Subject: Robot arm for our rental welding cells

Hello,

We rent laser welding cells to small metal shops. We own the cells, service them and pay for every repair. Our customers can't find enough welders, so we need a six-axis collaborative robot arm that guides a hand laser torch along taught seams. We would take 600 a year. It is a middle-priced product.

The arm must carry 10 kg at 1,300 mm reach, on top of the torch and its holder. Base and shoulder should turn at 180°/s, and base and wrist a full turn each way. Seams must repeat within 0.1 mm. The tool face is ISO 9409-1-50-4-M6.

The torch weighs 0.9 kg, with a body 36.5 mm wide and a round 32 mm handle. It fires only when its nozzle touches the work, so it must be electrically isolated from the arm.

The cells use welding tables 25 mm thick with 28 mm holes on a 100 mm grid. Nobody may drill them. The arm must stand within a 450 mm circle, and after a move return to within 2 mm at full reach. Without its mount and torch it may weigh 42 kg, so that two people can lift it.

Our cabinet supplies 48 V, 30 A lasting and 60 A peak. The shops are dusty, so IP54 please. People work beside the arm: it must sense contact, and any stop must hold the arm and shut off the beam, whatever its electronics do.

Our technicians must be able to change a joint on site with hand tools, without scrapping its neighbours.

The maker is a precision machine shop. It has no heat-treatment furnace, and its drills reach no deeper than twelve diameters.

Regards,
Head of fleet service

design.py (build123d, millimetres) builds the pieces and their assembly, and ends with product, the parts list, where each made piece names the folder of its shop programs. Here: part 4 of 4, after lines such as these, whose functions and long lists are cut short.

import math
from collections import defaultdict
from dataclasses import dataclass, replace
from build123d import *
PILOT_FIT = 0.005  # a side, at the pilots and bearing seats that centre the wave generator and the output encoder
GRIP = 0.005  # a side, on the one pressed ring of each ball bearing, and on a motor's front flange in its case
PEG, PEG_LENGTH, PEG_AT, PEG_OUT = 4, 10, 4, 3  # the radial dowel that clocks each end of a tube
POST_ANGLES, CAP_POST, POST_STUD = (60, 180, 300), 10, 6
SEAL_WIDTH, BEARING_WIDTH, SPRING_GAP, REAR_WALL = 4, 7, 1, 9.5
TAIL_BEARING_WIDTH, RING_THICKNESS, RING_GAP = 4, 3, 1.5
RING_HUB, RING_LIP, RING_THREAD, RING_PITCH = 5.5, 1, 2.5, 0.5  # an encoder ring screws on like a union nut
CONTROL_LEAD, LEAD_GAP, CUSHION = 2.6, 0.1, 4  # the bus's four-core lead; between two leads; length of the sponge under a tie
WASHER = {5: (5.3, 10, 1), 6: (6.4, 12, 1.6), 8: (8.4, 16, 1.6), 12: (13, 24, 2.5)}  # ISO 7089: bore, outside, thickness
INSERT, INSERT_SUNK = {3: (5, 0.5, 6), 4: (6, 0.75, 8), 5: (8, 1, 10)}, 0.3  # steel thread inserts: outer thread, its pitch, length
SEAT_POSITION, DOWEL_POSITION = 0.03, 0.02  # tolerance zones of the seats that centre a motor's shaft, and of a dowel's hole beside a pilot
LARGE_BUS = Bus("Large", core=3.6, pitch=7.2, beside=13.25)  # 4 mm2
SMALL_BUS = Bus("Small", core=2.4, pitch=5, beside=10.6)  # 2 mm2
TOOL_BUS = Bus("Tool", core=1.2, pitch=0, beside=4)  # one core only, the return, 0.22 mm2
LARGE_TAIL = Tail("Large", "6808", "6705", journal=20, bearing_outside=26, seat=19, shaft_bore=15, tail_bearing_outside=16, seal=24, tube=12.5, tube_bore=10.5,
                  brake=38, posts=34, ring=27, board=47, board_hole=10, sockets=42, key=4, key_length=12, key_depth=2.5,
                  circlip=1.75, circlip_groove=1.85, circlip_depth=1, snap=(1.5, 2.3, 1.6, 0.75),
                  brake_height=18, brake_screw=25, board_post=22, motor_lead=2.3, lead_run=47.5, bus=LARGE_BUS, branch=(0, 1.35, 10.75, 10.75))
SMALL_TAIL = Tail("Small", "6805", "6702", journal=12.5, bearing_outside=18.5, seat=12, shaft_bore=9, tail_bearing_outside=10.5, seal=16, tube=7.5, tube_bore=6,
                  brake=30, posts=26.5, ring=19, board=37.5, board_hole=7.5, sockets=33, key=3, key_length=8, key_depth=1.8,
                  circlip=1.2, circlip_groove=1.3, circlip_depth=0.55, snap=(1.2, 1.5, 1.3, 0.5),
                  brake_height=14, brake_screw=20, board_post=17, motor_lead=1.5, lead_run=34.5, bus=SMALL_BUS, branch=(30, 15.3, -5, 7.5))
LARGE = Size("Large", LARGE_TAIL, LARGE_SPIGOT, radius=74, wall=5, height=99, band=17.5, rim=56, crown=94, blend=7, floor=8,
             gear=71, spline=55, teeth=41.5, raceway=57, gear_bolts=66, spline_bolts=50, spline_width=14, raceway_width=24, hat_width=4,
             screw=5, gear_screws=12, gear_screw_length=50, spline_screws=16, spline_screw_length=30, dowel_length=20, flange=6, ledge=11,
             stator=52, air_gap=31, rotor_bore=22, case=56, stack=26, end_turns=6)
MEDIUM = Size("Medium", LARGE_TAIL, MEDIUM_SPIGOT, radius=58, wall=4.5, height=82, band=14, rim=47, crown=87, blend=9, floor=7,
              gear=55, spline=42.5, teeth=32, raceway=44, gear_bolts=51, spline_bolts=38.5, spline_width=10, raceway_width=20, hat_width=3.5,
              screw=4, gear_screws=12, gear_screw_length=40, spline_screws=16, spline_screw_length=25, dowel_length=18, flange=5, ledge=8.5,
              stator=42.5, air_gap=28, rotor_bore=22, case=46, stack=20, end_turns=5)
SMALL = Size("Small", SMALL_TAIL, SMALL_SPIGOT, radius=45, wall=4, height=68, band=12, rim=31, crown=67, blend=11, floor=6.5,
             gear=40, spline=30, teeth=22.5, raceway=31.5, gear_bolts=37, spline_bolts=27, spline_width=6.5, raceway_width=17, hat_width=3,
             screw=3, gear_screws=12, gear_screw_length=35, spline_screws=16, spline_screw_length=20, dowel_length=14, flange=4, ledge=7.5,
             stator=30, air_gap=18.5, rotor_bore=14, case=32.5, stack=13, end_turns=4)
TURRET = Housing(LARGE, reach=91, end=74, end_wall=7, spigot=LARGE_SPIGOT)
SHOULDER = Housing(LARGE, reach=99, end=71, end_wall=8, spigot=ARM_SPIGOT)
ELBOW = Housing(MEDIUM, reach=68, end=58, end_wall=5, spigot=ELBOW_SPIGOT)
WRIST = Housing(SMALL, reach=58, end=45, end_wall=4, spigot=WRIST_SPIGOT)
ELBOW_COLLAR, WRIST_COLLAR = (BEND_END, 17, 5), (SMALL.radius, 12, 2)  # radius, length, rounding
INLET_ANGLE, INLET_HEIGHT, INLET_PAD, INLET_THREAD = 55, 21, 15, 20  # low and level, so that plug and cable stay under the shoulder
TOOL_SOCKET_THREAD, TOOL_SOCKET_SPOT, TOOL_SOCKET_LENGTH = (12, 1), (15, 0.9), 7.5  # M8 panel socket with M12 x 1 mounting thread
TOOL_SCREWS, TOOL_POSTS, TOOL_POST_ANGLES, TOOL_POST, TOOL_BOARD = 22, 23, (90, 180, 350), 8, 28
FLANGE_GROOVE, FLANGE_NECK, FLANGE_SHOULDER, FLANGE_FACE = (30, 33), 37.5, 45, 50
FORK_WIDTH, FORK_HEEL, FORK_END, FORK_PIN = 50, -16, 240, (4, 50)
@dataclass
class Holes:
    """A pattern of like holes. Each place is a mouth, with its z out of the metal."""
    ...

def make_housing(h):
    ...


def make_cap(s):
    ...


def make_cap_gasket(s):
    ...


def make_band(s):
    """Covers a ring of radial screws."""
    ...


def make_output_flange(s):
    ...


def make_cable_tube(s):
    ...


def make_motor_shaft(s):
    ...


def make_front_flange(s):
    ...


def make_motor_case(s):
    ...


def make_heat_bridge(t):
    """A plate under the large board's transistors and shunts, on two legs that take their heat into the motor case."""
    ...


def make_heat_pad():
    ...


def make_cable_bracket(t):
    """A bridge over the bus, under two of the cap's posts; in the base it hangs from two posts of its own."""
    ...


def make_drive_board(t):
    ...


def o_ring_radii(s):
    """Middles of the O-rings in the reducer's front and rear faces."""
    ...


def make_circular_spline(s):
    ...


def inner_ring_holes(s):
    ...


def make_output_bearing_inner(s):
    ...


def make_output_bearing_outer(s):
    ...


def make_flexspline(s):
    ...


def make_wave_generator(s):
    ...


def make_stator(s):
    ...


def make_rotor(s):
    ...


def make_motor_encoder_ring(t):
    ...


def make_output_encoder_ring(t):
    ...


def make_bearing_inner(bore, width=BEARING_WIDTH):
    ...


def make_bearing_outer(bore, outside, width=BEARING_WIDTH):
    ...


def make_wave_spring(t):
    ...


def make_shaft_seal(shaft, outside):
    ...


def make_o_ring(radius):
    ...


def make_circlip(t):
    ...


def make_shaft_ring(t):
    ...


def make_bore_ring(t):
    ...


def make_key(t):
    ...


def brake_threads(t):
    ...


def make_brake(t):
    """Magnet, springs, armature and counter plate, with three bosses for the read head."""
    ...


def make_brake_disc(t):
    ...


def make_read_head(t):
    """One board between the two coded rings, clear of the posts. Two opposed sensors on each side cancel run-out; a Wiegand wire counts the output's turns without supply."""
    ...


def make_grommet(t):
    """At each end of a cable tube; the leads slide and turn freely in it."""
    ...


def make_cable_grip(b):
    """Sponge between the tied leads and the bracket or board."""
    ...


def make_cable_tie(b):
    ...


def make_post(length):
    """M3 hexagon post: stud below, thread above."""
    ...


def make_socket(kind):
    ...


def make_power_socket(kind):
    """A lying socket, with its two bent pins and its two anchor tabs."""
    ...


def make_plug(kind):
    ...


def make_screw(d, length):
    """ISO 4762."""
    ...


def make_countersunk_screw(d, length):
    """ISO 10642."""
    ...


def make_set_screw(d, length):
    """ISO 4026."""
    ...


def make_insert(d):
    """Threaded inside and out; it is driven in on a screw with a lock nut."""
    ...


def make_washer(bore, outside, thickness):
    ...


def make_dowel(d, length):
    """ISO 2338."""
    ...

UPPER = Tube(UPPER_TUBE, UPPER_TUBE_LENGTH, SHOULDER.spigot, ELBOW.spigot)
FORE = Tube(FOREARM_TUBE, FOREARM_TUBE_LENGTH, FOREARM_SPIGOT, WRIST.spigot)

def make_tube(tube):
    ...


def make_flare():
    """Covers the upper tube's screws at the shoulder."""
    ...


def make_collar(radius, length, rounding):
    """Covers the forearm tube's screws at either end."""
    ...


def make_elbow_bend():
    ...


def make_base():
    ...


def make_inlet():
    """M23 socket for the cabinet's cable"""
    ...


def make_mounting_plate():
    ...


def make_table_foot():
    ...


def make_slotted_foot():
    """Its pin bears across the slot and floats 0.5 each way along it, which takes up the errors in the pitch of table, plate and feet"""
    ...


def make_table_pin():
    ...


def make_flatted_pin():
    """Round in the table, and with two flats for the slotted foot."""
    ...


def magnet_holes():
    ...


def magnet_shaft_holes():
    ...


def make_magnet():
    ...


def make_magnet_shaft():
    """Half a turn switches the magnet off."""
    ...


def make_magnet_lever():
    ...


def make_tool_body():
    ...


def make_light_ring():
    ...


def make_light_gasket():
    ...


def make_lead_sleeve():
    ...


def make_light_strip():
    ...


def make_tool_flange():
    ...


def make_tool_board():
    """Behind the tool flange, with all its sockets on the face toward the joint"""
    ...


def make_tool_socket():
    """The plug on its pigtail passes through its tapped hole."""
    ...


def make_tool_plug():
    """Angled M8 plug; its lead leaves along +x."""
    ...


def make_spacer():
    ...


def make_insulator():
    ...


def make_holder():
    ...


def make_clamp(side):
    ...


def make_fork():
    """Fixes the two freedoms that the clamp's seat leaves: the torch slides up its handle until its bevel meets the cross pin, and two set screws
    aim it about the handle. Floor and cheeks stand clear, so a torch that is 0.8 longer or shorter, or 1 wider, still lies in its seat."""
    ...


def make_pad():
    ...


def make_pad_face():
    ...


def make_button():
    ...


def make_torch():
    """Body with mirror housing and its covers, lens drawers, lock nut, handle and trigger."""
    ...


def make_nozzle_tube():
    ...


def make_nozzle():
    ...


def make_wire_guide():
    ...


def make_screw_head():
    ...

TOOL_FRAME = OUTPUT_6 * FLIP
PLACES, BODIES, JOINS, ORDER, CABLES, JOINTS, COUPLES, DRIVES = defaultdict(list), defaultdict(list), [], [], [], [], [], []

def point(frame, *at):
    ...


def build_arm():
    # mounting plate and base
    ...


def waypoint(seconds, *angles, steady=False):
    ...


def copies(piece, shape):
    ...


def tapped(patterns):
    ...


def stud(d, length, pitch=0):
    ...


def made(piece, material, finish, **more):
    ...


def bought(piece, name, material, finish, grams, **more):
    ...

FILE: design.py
def parts_list():
    cast, bar, blue, grey = "aluminium A356", "aluminium 6061-T6", "#c3c9d8", "#b9b7b2"
    pieces = {}
    # The castings are A356-T6, heat-treated before they are machined; the grade is listed without its temper
    for name in ("Base", "Base joint housing", "Shoulder housing", "Elbow housing", "Wrist housing", "Elbow bend"):
        pieces |= made(name, cast, blue + " paint", inside="aluminium")
    for name in ("Upper tube", "Forearm tube"):
        pieces |= made(name, bar, grey + " paint")
    for name, colour in (("Flare", grey), ("Elbow collar", blue), ("Wrist collar", blue), ("Large band", blue), ("Medium band", blue), ("Small band", blue)):
        pieces |= made(name, "silicone", colour + " plastic")
    for name in ("Tool body", "Tool flange", "Torch holder"):
        pieces |= made(name, bar, "#1c1c1c paint")
    for name in ("Clamp seat", "Clamp cap", "Torch fork"):
        pieces |= made(name, bar, "#77777a paint")
    pieces |= made("Mounting plate", "mild steel S235", "#4a4a4a paint") | made("Tool spacer", bar, "aluminium") | made("Insulator", "phenolic laminate", "black plastic")
    pieces |= made("Light ring", "acrylic", "#c8f5dc plastic") | made("Light ring gasket", "foam", "black rubber") | made("Tool board", "FR4", "green plastic")
    for name in ("Table foot", "Table pin", "Slotted table foot", "Flatted table pin"):
        pieces |= made(name, "steel C45", "blackened steel")
    pieces |= made("Heat bridge", bar, "aluminium")

    # reducer, motor, brake, and the grams of flexspline, outer ring, circular spline, inner ring, wave generator, stator, rotor, brake, disc
    for s, reducer, motor, brake, grams in (
            (LARGE, "size 32, 121:1, 281 N m average, 459 N m peak", "104 x 26, 48 V, 3800 rpm, 3.2 N m at 22 A, 5.2 N m at 36 A peak", "48 V 9 W, 5 N m",
             (280, 950, 410, 800, 330, 1000, 300, 400, 55)),
            (MEDIUM, "size 25, 101:1, 140 N m average, 204 N m peak", "85 x 20, 48 V, 4200 rpm, 1.9 N m at 14.5 A, 2.8 N m at 22 A peak", "48 V 9 W, 2.5 N m",
             (140, 470, 180, 400, 150, 520, 140, 400, 55)),
            (SMALL, "size 17, 101:1, 51 N m average, 70 N m peak", "60 x 13, 48 V, 4600 rpm, 0.65 N m at 5.5 A, 1 N m at 8.5 A peak", "48 V 5 W, 0.8 N m",
             (65, 225, 58, 180, 60, 200, 45, 180, 25))):
        n, unit = s.name, f"strain wave reducer with crossed roller bearing, {reducer}"
        for part, mass in zip(("flexspline", "output bearing outer ring", "circular spline", "output bearing inner ring", "wave generator"), grams):
            pieces |= bought(f"{n} {part}", unit, "steel", "steel", mass)
        pieces[f"{n} output bearing inner ring"]["threads"] = tapped(inner_ring_holes(s))
        pieces |= bought(f"{n} stator", f"frameless servo motor {motor}", "steel", "copper", grams[5]) | bought(f"{n} rotor", f"frameless servo motor {motor}", "steel", "blackened steel", grams[6])
        pieces |= made(f"{n} cap", "PC-ABS", "#ffc10a plastic") | made(f"{n} cap gasket", "foam", "dark grey rubber") | made(f"{n} motor shaft", "alloy steel 42CrMo4", "steel")
        pieces |= bought(f"{n} brake", f"spring-applied holding brake {brake}", "steel", "zinc steel", grams[7], threads=tapped(brake_threads(s.tail)))
        pieces |= bought(f"{n} brake disc", f"spring-applied holding brake {brake}", "steel", "dark grey paint", grams[8])
        for part in ("front flange", "motor case", "cable tube"):
            pieces |= made(f"{n} {part}", bar, "aluminium")
        pieces |= made(f"{n} output flange", "steel C45", "zinc steel") if s is LARGE else made(f"{n} output flange", bar, "aluminium")
        pieces |= bought(f"{n} wiper", f"low-friction shaft seal without spring {2 * s.wiper[0]} x {2 * s.wiper[1]} x {SEAL_WIDTH} NBR", "rubber NBR", "black rubber", round(s.gear / 6))
        for side, radius in zip(("front", "rear"), o_ring_radii(s)):
            pieces[f"{n} {side} O-ring"] = {"bought": f"ORING {2 * radius - 1:g}x1"}

    for t, k in ((LARGE_TAIL, 1), (SMALL_TAIL, 0.45)):
        n, encoder = t.name, f"dual magnetic ring encoder {2 * t.ring}, 17 and 19 bit absolute, with battery-free turn counter, 5 V"
        bearing = f"ball bearing {t.bearing}-2RS C3, {2 * t.journal:g} x {2 * t.bearing_outside:g} x {BEARING_WIDTH}"
        tail_bearing = f"ball bearing {t.tail_bearing}-2RS C3, {2 * t.tube:g} x {2 * t.tail_bearing_outside:g} x {TAIL_BEARING_WIDTH}"
        for side, mass in (("inner", 13), ("outer", 20)):
            pieces |= bought(f"Bearing {t.bearing} {side} ring", bearing, "steel", "steel", round(mass * (0.4 + 0.6 * k)))
            pieces |= bought(f"Bearing {t.tail_bearing} {side} ring", tail_bearing, "steel", "steel", round(0.22 * mass * k, 1))
        pieces |= made(f"{n} drive board", "FR4", "green plastic") | made(f"{n} cable bracket", "aluminium 5052-H32", "aluminium")
        pieces |= bought(f"{n} read head", encoder + ", read head", "FR4", "blue plastic", round(16 * k))
        for side, radius in (("motor", t.seat), ("output", t.tube)):
            thread = Holes([Location()], 2 * radius, RING_THREAD, "tap", fine=RING_PITCH)
            pieces |= bought(f"{n} {side} encoder ring", f"{encoder}, {side} ring on hub M{thread.d:g} x {RING_PITCH}", "steel", "blackened steel", round(34 * k), threads=tapped([thread]))
        for side, shaft in (("motor", t.journal), ("output", t.seat)):
            pieces |= bought(f"{n} {side} seal", f"shaft seal {2 * shaft:g} x {2 * t.seal} x {SEAL_WIDTH} NBR", "rubber NBR", "black rubber", round(4 * k))
        pieces |= bought(f"{n} key", f"parallel key DIN 6885 A {t.key} x {t.key} x {t.key_length}", "steel", "steel", round(1.3 * k, 1))
        pieces |= bought(f"{n} circlip", f"circlip DIN 471 {2 * t.seat} x {t.circlip}", "spring steel", "blackened steel", round(5 * k), flexible=True)
        for side, across in (("shaft", 2 * t.journal), ("bore", 2 * t.bearing_outside)):
            pieces |= bought(f"{n} {side} ring", f"snap ring for a {across:g} {side}, {t.snap[0]} thick", "spring steel", "blackened steel", round(across * k / 13, 1), flexible=True)
        pieces |= bought(f"{n} wave spring", f"wave spring washer for bearing {t.bearing}, free height 2", "spring steel", "blackened steel", 1, flexible=True)
        pieces |= bought(f"{n} grommet", f"slit rubber grommet for a {2 * t.tube_bore:g} bore", "rubber NBR", "black rubber", 1)

    for b in (LARGE_BUS, SMALL_BUS, TOOL_BUS):
        pieces |= bought(f"{b.name} cable grip", f"self-adhesive sponge tape, {CUSHION} wide, cut to length", "foam", "black rubber", 0.05)
        pieces |= bought(f"{b.name} cable tie", "cable tie 2.5 x 100, cut short", "PA6", "black plastic", 0.2, flexible=True)
    for kind, name, colour, mass in (("Large bus", "XT60 (on the board XT60PW-M), two poles, 30 A, 60 A peak", "yellow", 3.5), ("Small bus", "XT30 (on the board XT30PW-M), two poles, 15 A, 30 A peak", "yellow", 1),
                                     ("Control", "JST PH, four poles, 2 A", "white", 0.2), ("Tool bus", "JST PH, five poles, 2 A, for 0.05 to 0.22 mm2", "white", 0.2),
                                     ("Large motor", "MR60, three poles, 30 A, 60 A peak", "yellow", 4), ("Small motor", "MR30, three poles, 15 A, 30 A peak", "yellow", 1),
                                     ("Two-pole", "JST PH, two poles, 2 A", "white", 0.1), ("Signal", "JST SH, seven poles, 1 A", "white", 0.1)):
        for part in ("socket", "plug", "lying socket"):
            if f"{kind} {part}" in PLACES:
                pieces |= bought(f"{kind} {part}", f"keyed {part} {name}", "PA6", colour + " plastic", mass)
    for length in (TOOL_POST, SMALL_TAIL.board_post, CAP_POST, LARGE_TAIL.board_post):
        female = {"male": False, "d": 3, "pitch": 0.5, "from": [0, 0, length], "to": [0, 0, length - POST_STUD - 1]}
        pieces |= bought(f"Post M3x{length}", f"hexagon post M3 x {length}, male-female", "steel", "zinc steel", round(0.2 * length, 1), threads=[stud(3, POST_STUD), female])
    for d, (outside, pitch, length) in INSERT.items():
        pieces |= bought(f"Thread insert M{d}", f"self-locking thread insert M{d} in M{outside} x {pitch}, {length} long", "steel", "zinc steel", round(0.006 * (outside ** 2 - d ** 2) * length, 1),
                         threads=[stud(outside, length, pitch), {**stud(d, length), "male": False}])
    pieces |= bought("Arm socket", "sealed panel socket M23, eight poles: 48 V 30 A (60 A peak), earth, CAN pair, control and brake supply", "brass", "nickel", 60, threads=[stud(INLET_THREAD, 9)])
    pieces |= bought("Tool socket", "sealed panel socket M8, six poles, 24 V 1.5 A, mounting thread M12 x 1", "brass", "nickel", 7,
                     threads=[stud(TOOL_SOCKET_THREAD[0], TOOL_SOCKET_LENGTH, TOOL_SOCKET_THREAD[1])])
    pieces |= bought("Heat pad", "insulating gap pad, 3 W/mK, 1.5 thick", "silicone", "#8fa8c8 plastic", 2)
    pieces |= bought("Tool plug", "angled plug M8, moulded on its lead", "TPU", "black plastic", 7)
    pieces |= bought("Lead sleeve", "silicone grommet sleeve 2.4 x 0.5, cut to 4", "silicone", "black rubber", 0.02)
    pieces |= bought("Light strip", "LED strip 24 V 1 W, green, 4 wide", "silicone", "#c8f5dc plastic", 2)
    pieces |= bought("Magnet", "switchable magnet with detents, 3 kN", "steel", "#333333 paint", 1960, threads=tapped(magnet_holes()))
    pieces |= bought("Magnet shaft", "switchable magnet with detents, 3 kN", "steel", "steel", 40, threads=tapped(magnet_shaft_holes()))
    pieces |= bought("Magnet screw", "switchable magnet with detents, 3 kN", "steel", "zinc steel", 0.5)
    pieces |= bought("Magnet lever", "lever of the switchable magnet", "steel", "blackened steel", 70)
    for name, material, finish, mass in (("Button pad", "aluminium", "black paint", 55), ("Pad face", "aluminium", "aluminium", 5), ("Pad button", "silicone", "dark grey plastic", 0.2)):
        pieces |= bought(name, "teach pad with six buttons, 24 V, RS485", material, finish, mass)
    for name, material, finish, mass in (("Torch", "aluminium", "#202020 paint", 830), ("Nozzle tube", "stainless steel 304", "stainless steel", 30), ("Nozzle", "copper", "copper", 15),
                                         ("Wire guide", "stainless steel 304", "stainless steel", 18), ("Torch screw", "stainless steel 304", "chrome", 0.4)):
        pieces |= bought(name, "hand laser welding torch, QBH socket, 3 kW", material, finish, mass)
    for name in PLACES:
        for word, standard in (("Screw ", "ISO4762 "), ("Countersunk screw ", "ISO10642 "), ("Set screw ", "ISO4026 "), ("Dowel ", "ISO2338 "), ("Washer ", "ISO7089 ")):
            if name.startswith(word):
                pieces[name] = {"bought": name.replace(word, standard)}
    return pieces


def tolerances():
    """The seats that centre each motor's shaft in its reducer and grip its bearings, and the dowel's holes beside them."""
    def skin(radius, z):
        return [0, round(radius, 3), z]

    def seat(radius, z, size):
        return {"at": skin(radius, z), "size": size, "position": SEAT_POSITION}

    def dowel(s, z):
        return {"at": [s.gear_bolts, 0, z + s.flange / 2], "size": "H7", "position": DOWEL_POSITION}

    stated = {}
    for s in (LARGE, MEDIUM, SMALL):
        t, z_front, z_rear = s.tail, s.z_front_bearing + BEARING_WIDTH / 2, s.z_wall + BEARING_WIDTH / 2
        pilot, bore = seat(s.hat_bore - PILOT_FIT, s.z_front - 0.5, "js6"), seat(s.stator, s.z_case + 1, "JS6")
        stated[f"{s.name} front flange"] = {
            "datums": [skin(s.hat_bore + 1, s.z_front), pilot["at"]],
            "features": [pilot, seat(s.stator + GRIP, s.z_case + 1, "js6"), seat(t.bearing_outside + PILOT_FIT, z_front, "JS6"), dowel(s, s.z_front)]}
        stated[f"{s.name} motor case"] = {
            "datums": [skin(s.case, s.z_case), bore["at"]],
            "features": [bore, seat(t.bearing_outside + PILOT_FIT, z_rear, "JS6"), dowel(s, s.z_case)]}
        stated[f"{s.name} motor shaft"] = {"features": [{"at": skin(t.journal + GRIP, z), "size": "js5"} for z in (z_front, z_rear)]}
    return stated


if __name__ == "__main__":
    build_arm()
    assembly = Compound(children=[
        *copies("Base", make_base()),  # Base
        *copies("Mounting plate", make_mounting_plate()),  # Mounting plate
        *copies("Magnet", make_magnet()),  # Magnet
        *copies("Magnet shaft", make_magnet_shaft()),  # Magnet shaft
        *copies("Magnet lever", make_magnet_lever()),  # Magnet lever
        *copies("Magnet screw", make_screw_head()),  # Magnet screw
        *copies("Table foot", make_table_foot()),  # Table foot
        *copies("Table pin", make_table_pin()),  # Table pin
        *copies("Slotted table foot", make_slotted_foot()),  # Slotted table foot
        *copies("Flatted table pin", make_flatted_pin()),  # Flatted table pin
        *copies("Arm socket", make_inlet()),  # Arm socket
        *copies("Base joint housing", make_housing(TURRET)),  # Base joint housing
        *copies("Shoulder housing", make_housing(SHOULDER)),  # Shoulder housing
        *copies("Elbow housing", make_housing(ELBOW)),  # Elbow housing
        *copies("Wrist housing", make_housing(WRIST)),  # Wrist housing
        *copies("Upper tube", make_tube(UPPER)),  # Upper tube
        *copies("Forearm tube", make_tube(FORE)),  # Forearm tube
        *copies("Elbow bend", make_elbow_bend()),  # Elbow bend
        *copies("Flare", make_flare()),  # Flare
        *copies("Elbow collar", make_collar(*ELBOW_COLLAR)),  # Elbow collar
        *copies("Wrist collar", make_collar(*WRIST_COLLAR)),  # Wrist collar
        *copies("Large cap", make_cap(LARGE)),  # Large cap
        *copies("Large cap gasket", make_cap_gasket(LARGE)),  # Large cap gasket
        *copies("Large band", make_band(LARGE)),  # Large band
        *copies("Large output flange", make_output_flange(LARGE)),  # Large output flange
        *copies("Large cable tube", make_cable_tube(LARGE)),  # Large cable tube
        *copies("Large motor shaft", make_motor_shaft(LARGE)),  # Large motor shaft
        *copies("Large front flange", make_front_flange(LARGE)),  # Large front flange
        *copies("Large motor case", make_motor_case(LARGE)),  # Large motor case
        *copies("Large stator", make_stator(LARGE)),  # Large stator
        *copies("Large rotor", make_rotor(LARGE)),  # Large rotor
        *copies("Large flexspline", make_flexspline(LARGE)),  # Large flexspline
        *copies("Large circular spline", make_circular_spline(LARGE)),  # Large circular spline
        *copies("Large wave generator", make_wave_generator(LARGE)),  # Large wave generator
        *copies("Large wiper", make_shaft_seal(*LARGE.wiper)),  # Large wiper
        *copies("Large brake", make_brake(LARGE.tail)),  # Large brake
        *copies("Large brake disc", make_brake_disc(LARGE.tail)),  # Large brake disc
        *copies("Large output bearing inner ring", make_output_bearing_inner(LARGE)),  # Large output bearing inner ring
        *copies("Large output bearing outer ring", make_output_bearing_outer(LARGE)),  # Large output bearing outer ring
        *copies("Large front O-ring", make_o_ring(o_ring_radii(LARGE)[0])),  # Large front O-ring
        *copies("Large rear O-ring", make_o_ring(o_ring_radii(LARGE)[1])),  # Large rear O-ring
        *copies("Medium cap", make_cap(MEDIUM)),  # Medium cap
        *copies("Medium cap gasket", make_cap_gasket(MEDIUM)),  # Medium cap gasket
        *copies("Medium band", make_band(MEDIUM)),  # Medium band
        *copies("Medium output flange", make_output_flange(MEDIUM)),  # Medium output flange
        *copies("Medium cable tube", make_cable_tube(MEDIUM)),  # Medium cable tube
        *copies("Medium motor shaft", make_motor_shaft(MEDIUM)),  # Medium motor shaft
        *copies("Medium front flange", make_front_flange(MEDIUM)),  # Medium front flange
        *copies("Medium motor case", make_motor_case(MEDIUM)),  # Medium motor case
        *copies("Medium stator", make_stator(MEDIUM)),  # Medium stator
        *copies("Medium rotor", make_rotor(MEDIUM)),  # Medium rotor
        *copies("Medium flexspline", make_flexspline(MEDIUM)),  # Medium flexspline
        *copies("Medium circular spline", make_circular_spline(MEDIUM)),  # Medium circular spline
        *copies("Medium wave generator", make_wave_generator(MEDIUM)),  # Medium wave generator
        *copies("Medium wiper", make_shaft_seal(*MEDIUM.wiper)),  # Medium wiper
        *copies("Medium brake", make_brake(MEDIUM.tail)),  # Medium brake
        *copies("Medium brake disc", make_brake_disc(MEDIUM.tail)),  # Medium brake disc
        *copies("Medium output bearing inner ring", make_output_bearing_inner(MEDIUM)),  # Medium output bearing inner ring
        *copies("Medium output bearing outer ring", make_output_bearing_outer(MEDIUM)),  # Medium output bearing outer ring
        *copies("Medium front O-ring", make_o_ring(o_ring_radii(MEDIUM)[0])),  # Medium front O-ring
        *copies("Medium rear O-ring", make_o_ring(o_ring_radii(MEDIUM)[1])),  # Medium rear O-ring
        *copies("Small cap", make_cap(SMALL)),  # Small cap
        *copies("Small cap gasket", make_cap_gasket(SMALL)),  # Small cap gasket
        *copies("Small band", make_band(SMALL)),  # Small band
        *copies("Small output flange", make_output_flange(SMALL)),  # Small output flange
        *copies("Small cable tube", make_cable_tube(SMALL)),  # Small cable tube
        *copies("Small motor shaft", make_motor_shaft(SMALL)),  # Small motor shaft
        *copies("Small front flange", make_front_flange(SMALL)),  # Small front flange
        *copies("Small motor case", make_motor_case(SMALL)),  # Small motor case
        *copies("Small stator", make_stator(SMALL)),  # Small stator
        *copies("Small rotor", make_rotor(SMALL)),  # Small rotor
        *copies("Small flexspline", make_flexspline(SMALL)),  # Small flexspline
        *copies("Small circular spline", make_circular_spline(SMALL)),  # Small circular spline
        *copies("Small wave generator", make_wave_generator(SMALL)),  # Small wave generator
        *copies("Small wiper", make_shaft_seal(*SMALL.wiper)),  # Small wiper
        *copies("Small brake", make_brake(SMALL.tail)),  # Small brake
        *copies("Small brake disc", make_brake_disc(SMALL.tail)),  # Small brake disc
        *copies("Small output bearing inner ring", make_output_bearing_inner(SMALL)),  # Small output bearing inner ring
        *copies("Small output bearing outer ring", make_output_bearing_outer(SMALL)),  # Small output bearing outer ring
        *copies("Small front O-ring", make_o_ring(o_ring_radii(SMALL)[0])),  # Small front O-ring
        *copies("Small rear O-ring", make_o_ring(o_ring_radii(SMALL)[1])),  # Small rear O-ring
        *copies("Bearing 6808 inner ring", make_bearing_inner(LARGE_TAIL.journal)),  # Bearing 6808 inner ring
        *copies("Bearing 6808 outer ring", make_bearing_outer(LARGE_TAIL.journal, LARGE_TAIL.bearing_outside)),  # Bearing 6808 outer ring
        *copies("Large drive board", make_drive_board(LARGE_TAIL)),  # Large drive board
        *copies("Large cable bracket", make_cable_bracket(LARGE_TAIL)),  # Large cable bracket
        *copies("Large read head", make_read_head(LARGE_TAIL)),  # Large read head
        *copies("Large key", make_key(LARGE_TAIL)),  # Large key
        *copies("Large circlip", make_circlip(LARGE_TAIL)),  # Large circlip
        *copies("Large shaft ring", make_shaft_ring(LARGE_TAIL)),  # Large shaft ring
        *copies("Large bore ring", make_bore_ring(LARGE_TAIL)),  # Large bore ring
        *copies("Large wave spring", make_wave_spring(LARGE_TAIL)),  # Large wave spring
        *copies("Large grommet", make_grommet(LARGE_TAIL)),  # Large grommet

        *copies("Large cable grip", make_cable_grip(LARGE_BUS)),  # Large cable grip
        *copies("Large cable tie", make_cable_tie(LARGE_BUS)),  # Large cable tie
        *copies("Bearing 6705 inner ring", make_bearing_inner(LARGE_TAIL.tube, TAIL_BEARING_WIDTH)),  # Bearing 6705 inner ring
        *copies("Bearing 6705 outer ring", make_bearing_outer(LARGE_TAIL.tube, LARGE_TAIL.tail_bearing_outside, TAIL_BEARING_WIDTH)),  # Bearing 6705 outer ring
        *copies("Large motor encoder ring", make_motor_encoder_ring(LARGE_TAIL)),  # Large motor encoder ring
        *copies("Large output encoder ring", make_output_encoder_ring(LARGE_TAIL)),  # Large output encoder ring
        *copies("Large motor seal", make_shaft_seal(LARGE_TAIL.journal, LARGE_TAIL.seal)),  # Large motor seal
        *copies("Large output seal", make_shaft_seal(LARGE_TAIL.seat, LARGE_TAIL.seal)),  # Large output seal
        *copies("Bearing 6805 inner ring", make_bearing_inner(SMALL_TAIL.journal)),  # Bearing 6805 inner ring
        *copies("Bearing 6805 outer ring", make_bearing_outer(SMALL_TAIL.journal, SMALL_TAIL.bearing_outside)),  # Bearing 6805 outer ring
        *copies("Small drive board", make_drive_board(SMALL_TAIL)),  # Small drive board
        *copies("Small cable bracket", make_cable_bracket(SMALL_TAIL)),  # Small cable bracket
        *copies("Small read head", make_read_head(SMALL_TAIL)),  # Small read head
        *copies("Small key", make_key(SMALL_TAIL)),  # Small key
        *copies("Small circlip", make_circlip(SMALL_TAIL)),  # Small circlip
        *copies("Small shaft ring", make_shaft_ring(SMALL_TAIL)),  # Small shaft ring
        *copies("Small bore ring", make_bore_ring(SMALL_TAIL)),  # Small bore ring
        *copies("Small wave spring", make_wave_spring(SMALL_TAIL)),  # Small wave spring
        *copies("Small grommet", make_grommet(SMALL_TAIL)),  # Small grommet
        *copies("Small cable grip", make_cable_grip(SMALL_BUS)),  # Small cable grip
        *copies("Small cable tie", make_cable_tie(SMALL_BUS)),  # Small cable tie
        *copies("Bearing 6702 inner ring", make_bearing_inner(SMALL_TAIL.tube, TAIL_BEARING_WIDTH)),  # Bearing 6702 inner ring
        *copies("Bearing 6702 outer ring", make_bearing_outer(SMALL_TAIL.tube, SMALL_TAIL.tail_bearing_outside, TAIL_BEARING_WIDTH)),  # Bearing 6702 outer ring
        *copies("Small motor encoder ring", make_motor_encoder_ring(SMALL_TAIL)),  # Small motor encoder ring
        *copies("Small output encoder ring", make_output_encoder_ring(SMALL_TAIL)),  # Small output encoder ring
        *copies("Small motor seal", make_shaft_seal(SMALL_TAIL.journal, SMALL_TAIL.seal)),  # Small motor seal
        *copies("Small output seal", make_shaft_seal(SMALL_TAIL.seat, SMALL_TAIL.seal)),  # Small output seal
        *copies("Large bus plug", make_plug("Large bus")),  # Large bus plug
        *copies("Small bus plug", make_plug("Small bus")),  # Small bus plug
        *copies("Large motor socket", make_socket("Large motor")),  # Large motor socket
        *copies("Large motor plug", make_plug("Large motor")),  # Large motor plug
        *copies("Small motor socket", make_socket("Small motor")),  # Small motor socket
        *copies("Small motor plug", make_plug("Small motor")),  # Small motor plug
        *copies("Two-pole socket", make_socket("Two-pole")),  # Two-pole socket
        *copies("Two-pole plug", make_plug("Two-pole")),  # Two-pole plug
        *copies("Signal socket", make_socket("Signal")),  # Signal socket
        *copies("Signal plug", make_plug("Signal")),  # Signal plug
        *copies("Large bus lying socket", make_power_socket("Large bus")),  # Large bus lying socket
        *copies("Small bus lying socket", make_power_socket("Small bus")),  # Small bus lying socket
        *copies("Control lying socket", make_socket("Control")),  # Control lying socket
        *copies("Control plug", make_plug("Control")),  # Control plug
        *copies("Tool bus lying socket", make_socket("Tool bus")),  # Tool bus lying socket
        *copies("Tool cable grip", make_cable_grip(TOOL_BUS)),  # Tool cable grip
        *copies("Tool cable tie", make_cable_tie(TOOL_BUS)),  # Tool cable tie
        *copies("Tool bus plug", make_plug("Tool bus")),  # Tool bus plug
        *copies("Heat bridge", make_heat_bridge(LARGE_TAIL)),  # Heat bridge
        *copies("Heat pad", make_heat_pad()),  # Heat pad
        *copies("Light ring gasket", make_light_gasket()),  # Light ring gasket
        *copies("Tool spacer", make_spacer()),  # Tool spacer
        *copies("Torch holder", make_holder()),  # Torch holder
        *copies("Clamp seat", make_clamp(-1)),  # Clamp seat
        *copies("Clamp cap", make_clamp(1)),  # Clamp cap
        *copies("Torch fork", make_fork()),  # Torch fork
        *copies("Button pad", make_pad()),  # Button pad
        *copies("Pad button", make_button()),  # Pad button
        *copies("Tool body", make_tool_body()),  # Tool body
        *copies("Tool flange", make_tool_flange()),  # Tool flange
        *copies("Tool board", make_tool_board()),  # Tool board
        *copies("Lead sleeve", make_lead_sleeve()),  # Lead sleeve
        *copies("Light strip", make_light_strip()),  # Light strip
        *copies("Light ring", make_light_ring()),  # Light ring
        *copies("Tool socket", make_tool_socket()),  # Tool socket
        *copies("Tool plug", make_tool_plug()),  # Tool plug
        *copies("Pad face", make_pad_face()),  # Pad face
        *copies("Torch", make_torch()),  # Torch
        *copies("Nozzle tube", make_nozzle_tube()),  # Nozzle tube
        *copies("Nozzle", make_nozzle()),  # Nozzle
        *copies("Wire guide", make_wire_guide()),  # Wire guide
        *copies("Torch screw", make_screw_head()),  # Torch screw
        *copies("Insulator", make_insulator()),  # Insulator
        *copies("Countersunk screw M4x10", make_countersunk_screw(4, 10)),  # Countersunk screw M4x10
        *copies("Countersunk screw M4x12", make_countersunk_screw(4, 12)),  # Countersunk screw M4x12
        *copies("Countersunk screw M5x12", make_countersunk_screw(5, 12)),  # Countersunk screw M5x12
        *copies("Countersunk screw M6x16", make_countersunk_screw(6, 16)),  # Countersunk screw M6x16
        *copies("Dowel 3x10", make_dowel(3, 10)),  # Dowel 3x10
        *copies("Dowel 4x10", make_dowel(PEG, PEG_LENGTH)),  # Dowel 4x10
        *copies("Dowel 4x12", make_dowel(4, 12)),  # Dowel 4x12
        *copies("Dowel 4x14", make_dowel(4, 14)),  # Dowel 4x14
        *copies("Dowel 4x50", make_dowel(*FORK_PIN)),  # Dowel 4x50
        *copies("Dowel 5x18", make_dowel(5, 18)),  # Dowel 5x18
        *copies("Dowel 6x12", make_dowel(6, 12)),  # Dowel 6x12
        *copies("Dowel 6x16", make_dowel(6, 16)),  # Dowel 6x16
        *copies("Dowel 6x20", make_dowel(6, 20)),  # Dowel 6x20
        *copies("Thread insert M3", make_insert(3)),  # Thread insert M3
        *copies("Thread insert M4", make_insert(4)),  # Thread insert M4
        *copies("Thread insert M5", make_insert(5)),  # Thread insert M5
        *copies("Post M3x10", make_post(10)),  # Post M3x10
        *copies("Post M3x17", make_post(17)),  # Post M3x17
        *copies("Post M3x22", make_post(22)),  # Post M3x22
        *copies("Post M3x8", make_post(8)),  # Post M3x8
        *copies("Screw M2.5x5", make_screw(2.5, 5)),  # Screw M2.5x5
        *copies("Screw M3x20", make_screw(3, 20)),  # Screw M3x20
        *copies("Screw M3x25", make_screw(3, 25)),  # Screw M3x25
        *copies("Screw M3x35", make_screw(3, 35)),  # Screw M3x35
        *copies("Screw M3x40", make_screw(3, 40)),  # Screw M3x40
        *copies("Screw M3x6", make_screw(3, 6)),  # Screw M3x6
        *copies("Screw M3x8", make_screw(3, 8)),  # Screw M3x8
        *copies("Screw M4x25", make_screw(4, 25)),  # Screw M4x25
        *copies("Screw M4x40", make_screw(4, 40)),  # Screw M4x40
        *copies("Screw M5x12", make_screw(5, 12)),  # Screw M5x12
        *copies("Screw M5x14", make_screw(5, 14)),  # Screw M5x14
        *copies("Screw M5x16", make_screw(5, 16)),  # Screw M5x16
        *copies("Screw M5x20", make_screw(5, 20)),  # Screw M5x20
        *copies("Screw M5x25", make_screw(5, 25)),  # Screw M5x25
        *copies("Screw M5x30", make_screw(5, 30)),  # Screw M5x30
        *copies("Screw M5x50", make_screw(5, 50)),  # Screw M5x50
        *copies("Screw M6x12", make_screw(6, 12)),  # Screw M6x12
        *copies("Screw M6x16", make_screw(6, 16)),  # Screw M6x16
        *copies("Screw M6x30", make_screw(6, 30)),  # Screw M6x30
        *copies("Screw M8x20", make_screw(8, 20)),  # Screw M8x20
        *copies("Screw M8x25", make_screw(8, 25)),  # Screw M8x25
        *copies("Screw M12x30", make_screw(12, 30)),  # Screw M12x30
        *copies("Screw M12x45", make_screw(12, 45)),  # Screw M12x45
        *copies("Set screw M5x6", make_set_screw(5, 6)),  # Set screw M5x6
        *copies("Washer M5", make_washer(*WASHER[5])),  # Washer M5
        *copies("Washer M6", make_washer(*WASHER[6])),  # Washer M6
        *copies("Washer M8", make_washer(*WASHER[8])),  # Washer M8
        *copies("Washer M12", make_washer(*WASHER[12])),  # Washer M12
    ])
    product = {
        "name": "Collaborative laser welding arm, 10 kg, 1300 mm",
        "yearly": 600,
        "pieces": parts_list(),
        "tolerances": tolerances(),
        "bodies": dict(BODIES),
        "joins": JOINS,
        "joints": JOINTS,
        "couples": COUPLES,
        "drives": DRIVES,
        "tools": [{"on": "Tool flange-1", "at": point(TOOL_FRAME, 0, 0, FLANGE_FACE), "payload_kg": 10}],
        # Three 48 V rails come from the cabinet through the M23 socket at the base, whose shell earths it, and run with the CAN FD pair from board to board:
        #   POWER feeds the bridges: 8 A usual, 30 A lasting behind a 30 A breaker, 60 A peak, in 4 mm2 and XT60 as far as wrist 1, which takes in 16.5 A for all three wrists.
        #   Each wrist board divides it by two fuses: 10 A for its own bridge (5.5 A), and 15 A for the XT30 and the 2 mm2 that lead on (11 A at most).
        #   Any one axis gets its peak torque at full speed (the shoulder 40 A); the controller keeps the sum within the rail.
        #   CONTROL, 1.05 A, alone feeds the gate drivers, controllers, encoders and the tool board. BRAKE, 0.9 A, alone feeds the six brake coils.
        #   Both run in the control lead, 0.14 mm2, each behind a 1.6 A fuse in the cabinet.
        # On each drive board: a three-phase bridge drives the motor by its three leads (2 mm2 on the large board, 0.5 on the small), with a four-wire shunt and an
        #   amplifier in each phase; a low-side switch holds the brake open by its two; step-down converters give 12 V to the gate drivers and 5 V, 0.3 A, to the read
        #   head of both encoders by its grey lead; a regulator gives 3.3 V to the controller. The large board bears 22 A in the motor (36 A peak) and 30 A onward,
        #   the small one 5.5 A (8.5 A peak) and 11 A. What the motors feed back goes to the cabinet's braking resistor, which lies on the arm's side of the contactors.
        # On the tool board: a step-down converter gives 24 V, 1 A, to the light strip and, through an isolating converter, to the two M8 sockets, each with one input, one output and RS485, all behind isolators.
        #   One socket's lead goes to the button pad, the other's to the torch's trigger. Fibre, gas, wire and the mirrors' supply reach the torch in the sleeve.
        #   An output needs two photorelays in series: its own, which the controller switches and reads back, and one that only the BRAKE rail holds on.
        # The pendant's stop button, or the cell's door, opens all three rails, each by two contacts of the cabinet's safety relays. A turning motor can feed POWER only, so the gates go
        #   dead, the springs shut the brakes and the trigger drops, whatever a controller or transistor does. One more force-guided contact of each relay lies in one of the laser
        #   source's two interlock loops, and shuts the beam off there. To free someone, a key switch puts the cabinet's battery on CONTROL and BRAKE, with those loops still open,
        #   and a key held on the pendant opens one brake. Where a controller is dead, the service button on its board does so, with the cap unscrewed.
        "cables": CABLES,
        "order": ORDER,
        "show": [
            waypoint(0.6, -3.4, 2.3, -3.7, 0.4, -2.1, 2.9, steady=True),
            waypoint(0.6, -6.7, 4.9, -8, 1, -4.1, 5.7, steady=True),
            waypoint(0.6, -9.8, 8, -13, 1.9, -5.9, 8.5, steady=True),
            waypoint(0.5, -9.8, 5.2, -30.9, 22.5, -5.9, 8.5),
            waypoint(1, 42.9, -34, 21.1, -1.9, -17.1, 31),
            waypoint(0.5, 42.9, -24.2, 38.9, -29.5, -17.1, 31),
            waypoint(0.6, 47.7, -27.6, 42.2, -26.4, -15, 25.7, steady=True),
            waypoint(0.6, 52.8, -30.7, 45, -23.1, -12.6, 20.3, steady=True),
            waypoint(0.5, 52.8, -39.7, 29.6, 1.4, -12.6, 20.3),
            waypoint(1, 0, -4.3, -13.9, 18.2, 0, 0),
            waypoint(0.5, 0, 0, 0, 0, 0, 0)],
        # The magnets hold it to the steel table, but would slip at 250 N m about axis 1. Two pins in the table's holes take the brake's 605 N m, at 4.3 kN each,
        #   and bring the arm back to its place, the round one both ways and the flatted one only about it; their screws hold it down.
        "stands": False,
        "mounted": ["Magnet-1", "Magnet-2", "Magnet-3"],
        "spec": {"grams": 37800 + 12400 + 1900, "volts": 48, "watts": 400, "ip": 54, "mates": [["Tool flange-1", "PCD 50"], ["Base-1", "PCD 170"]]},
    }
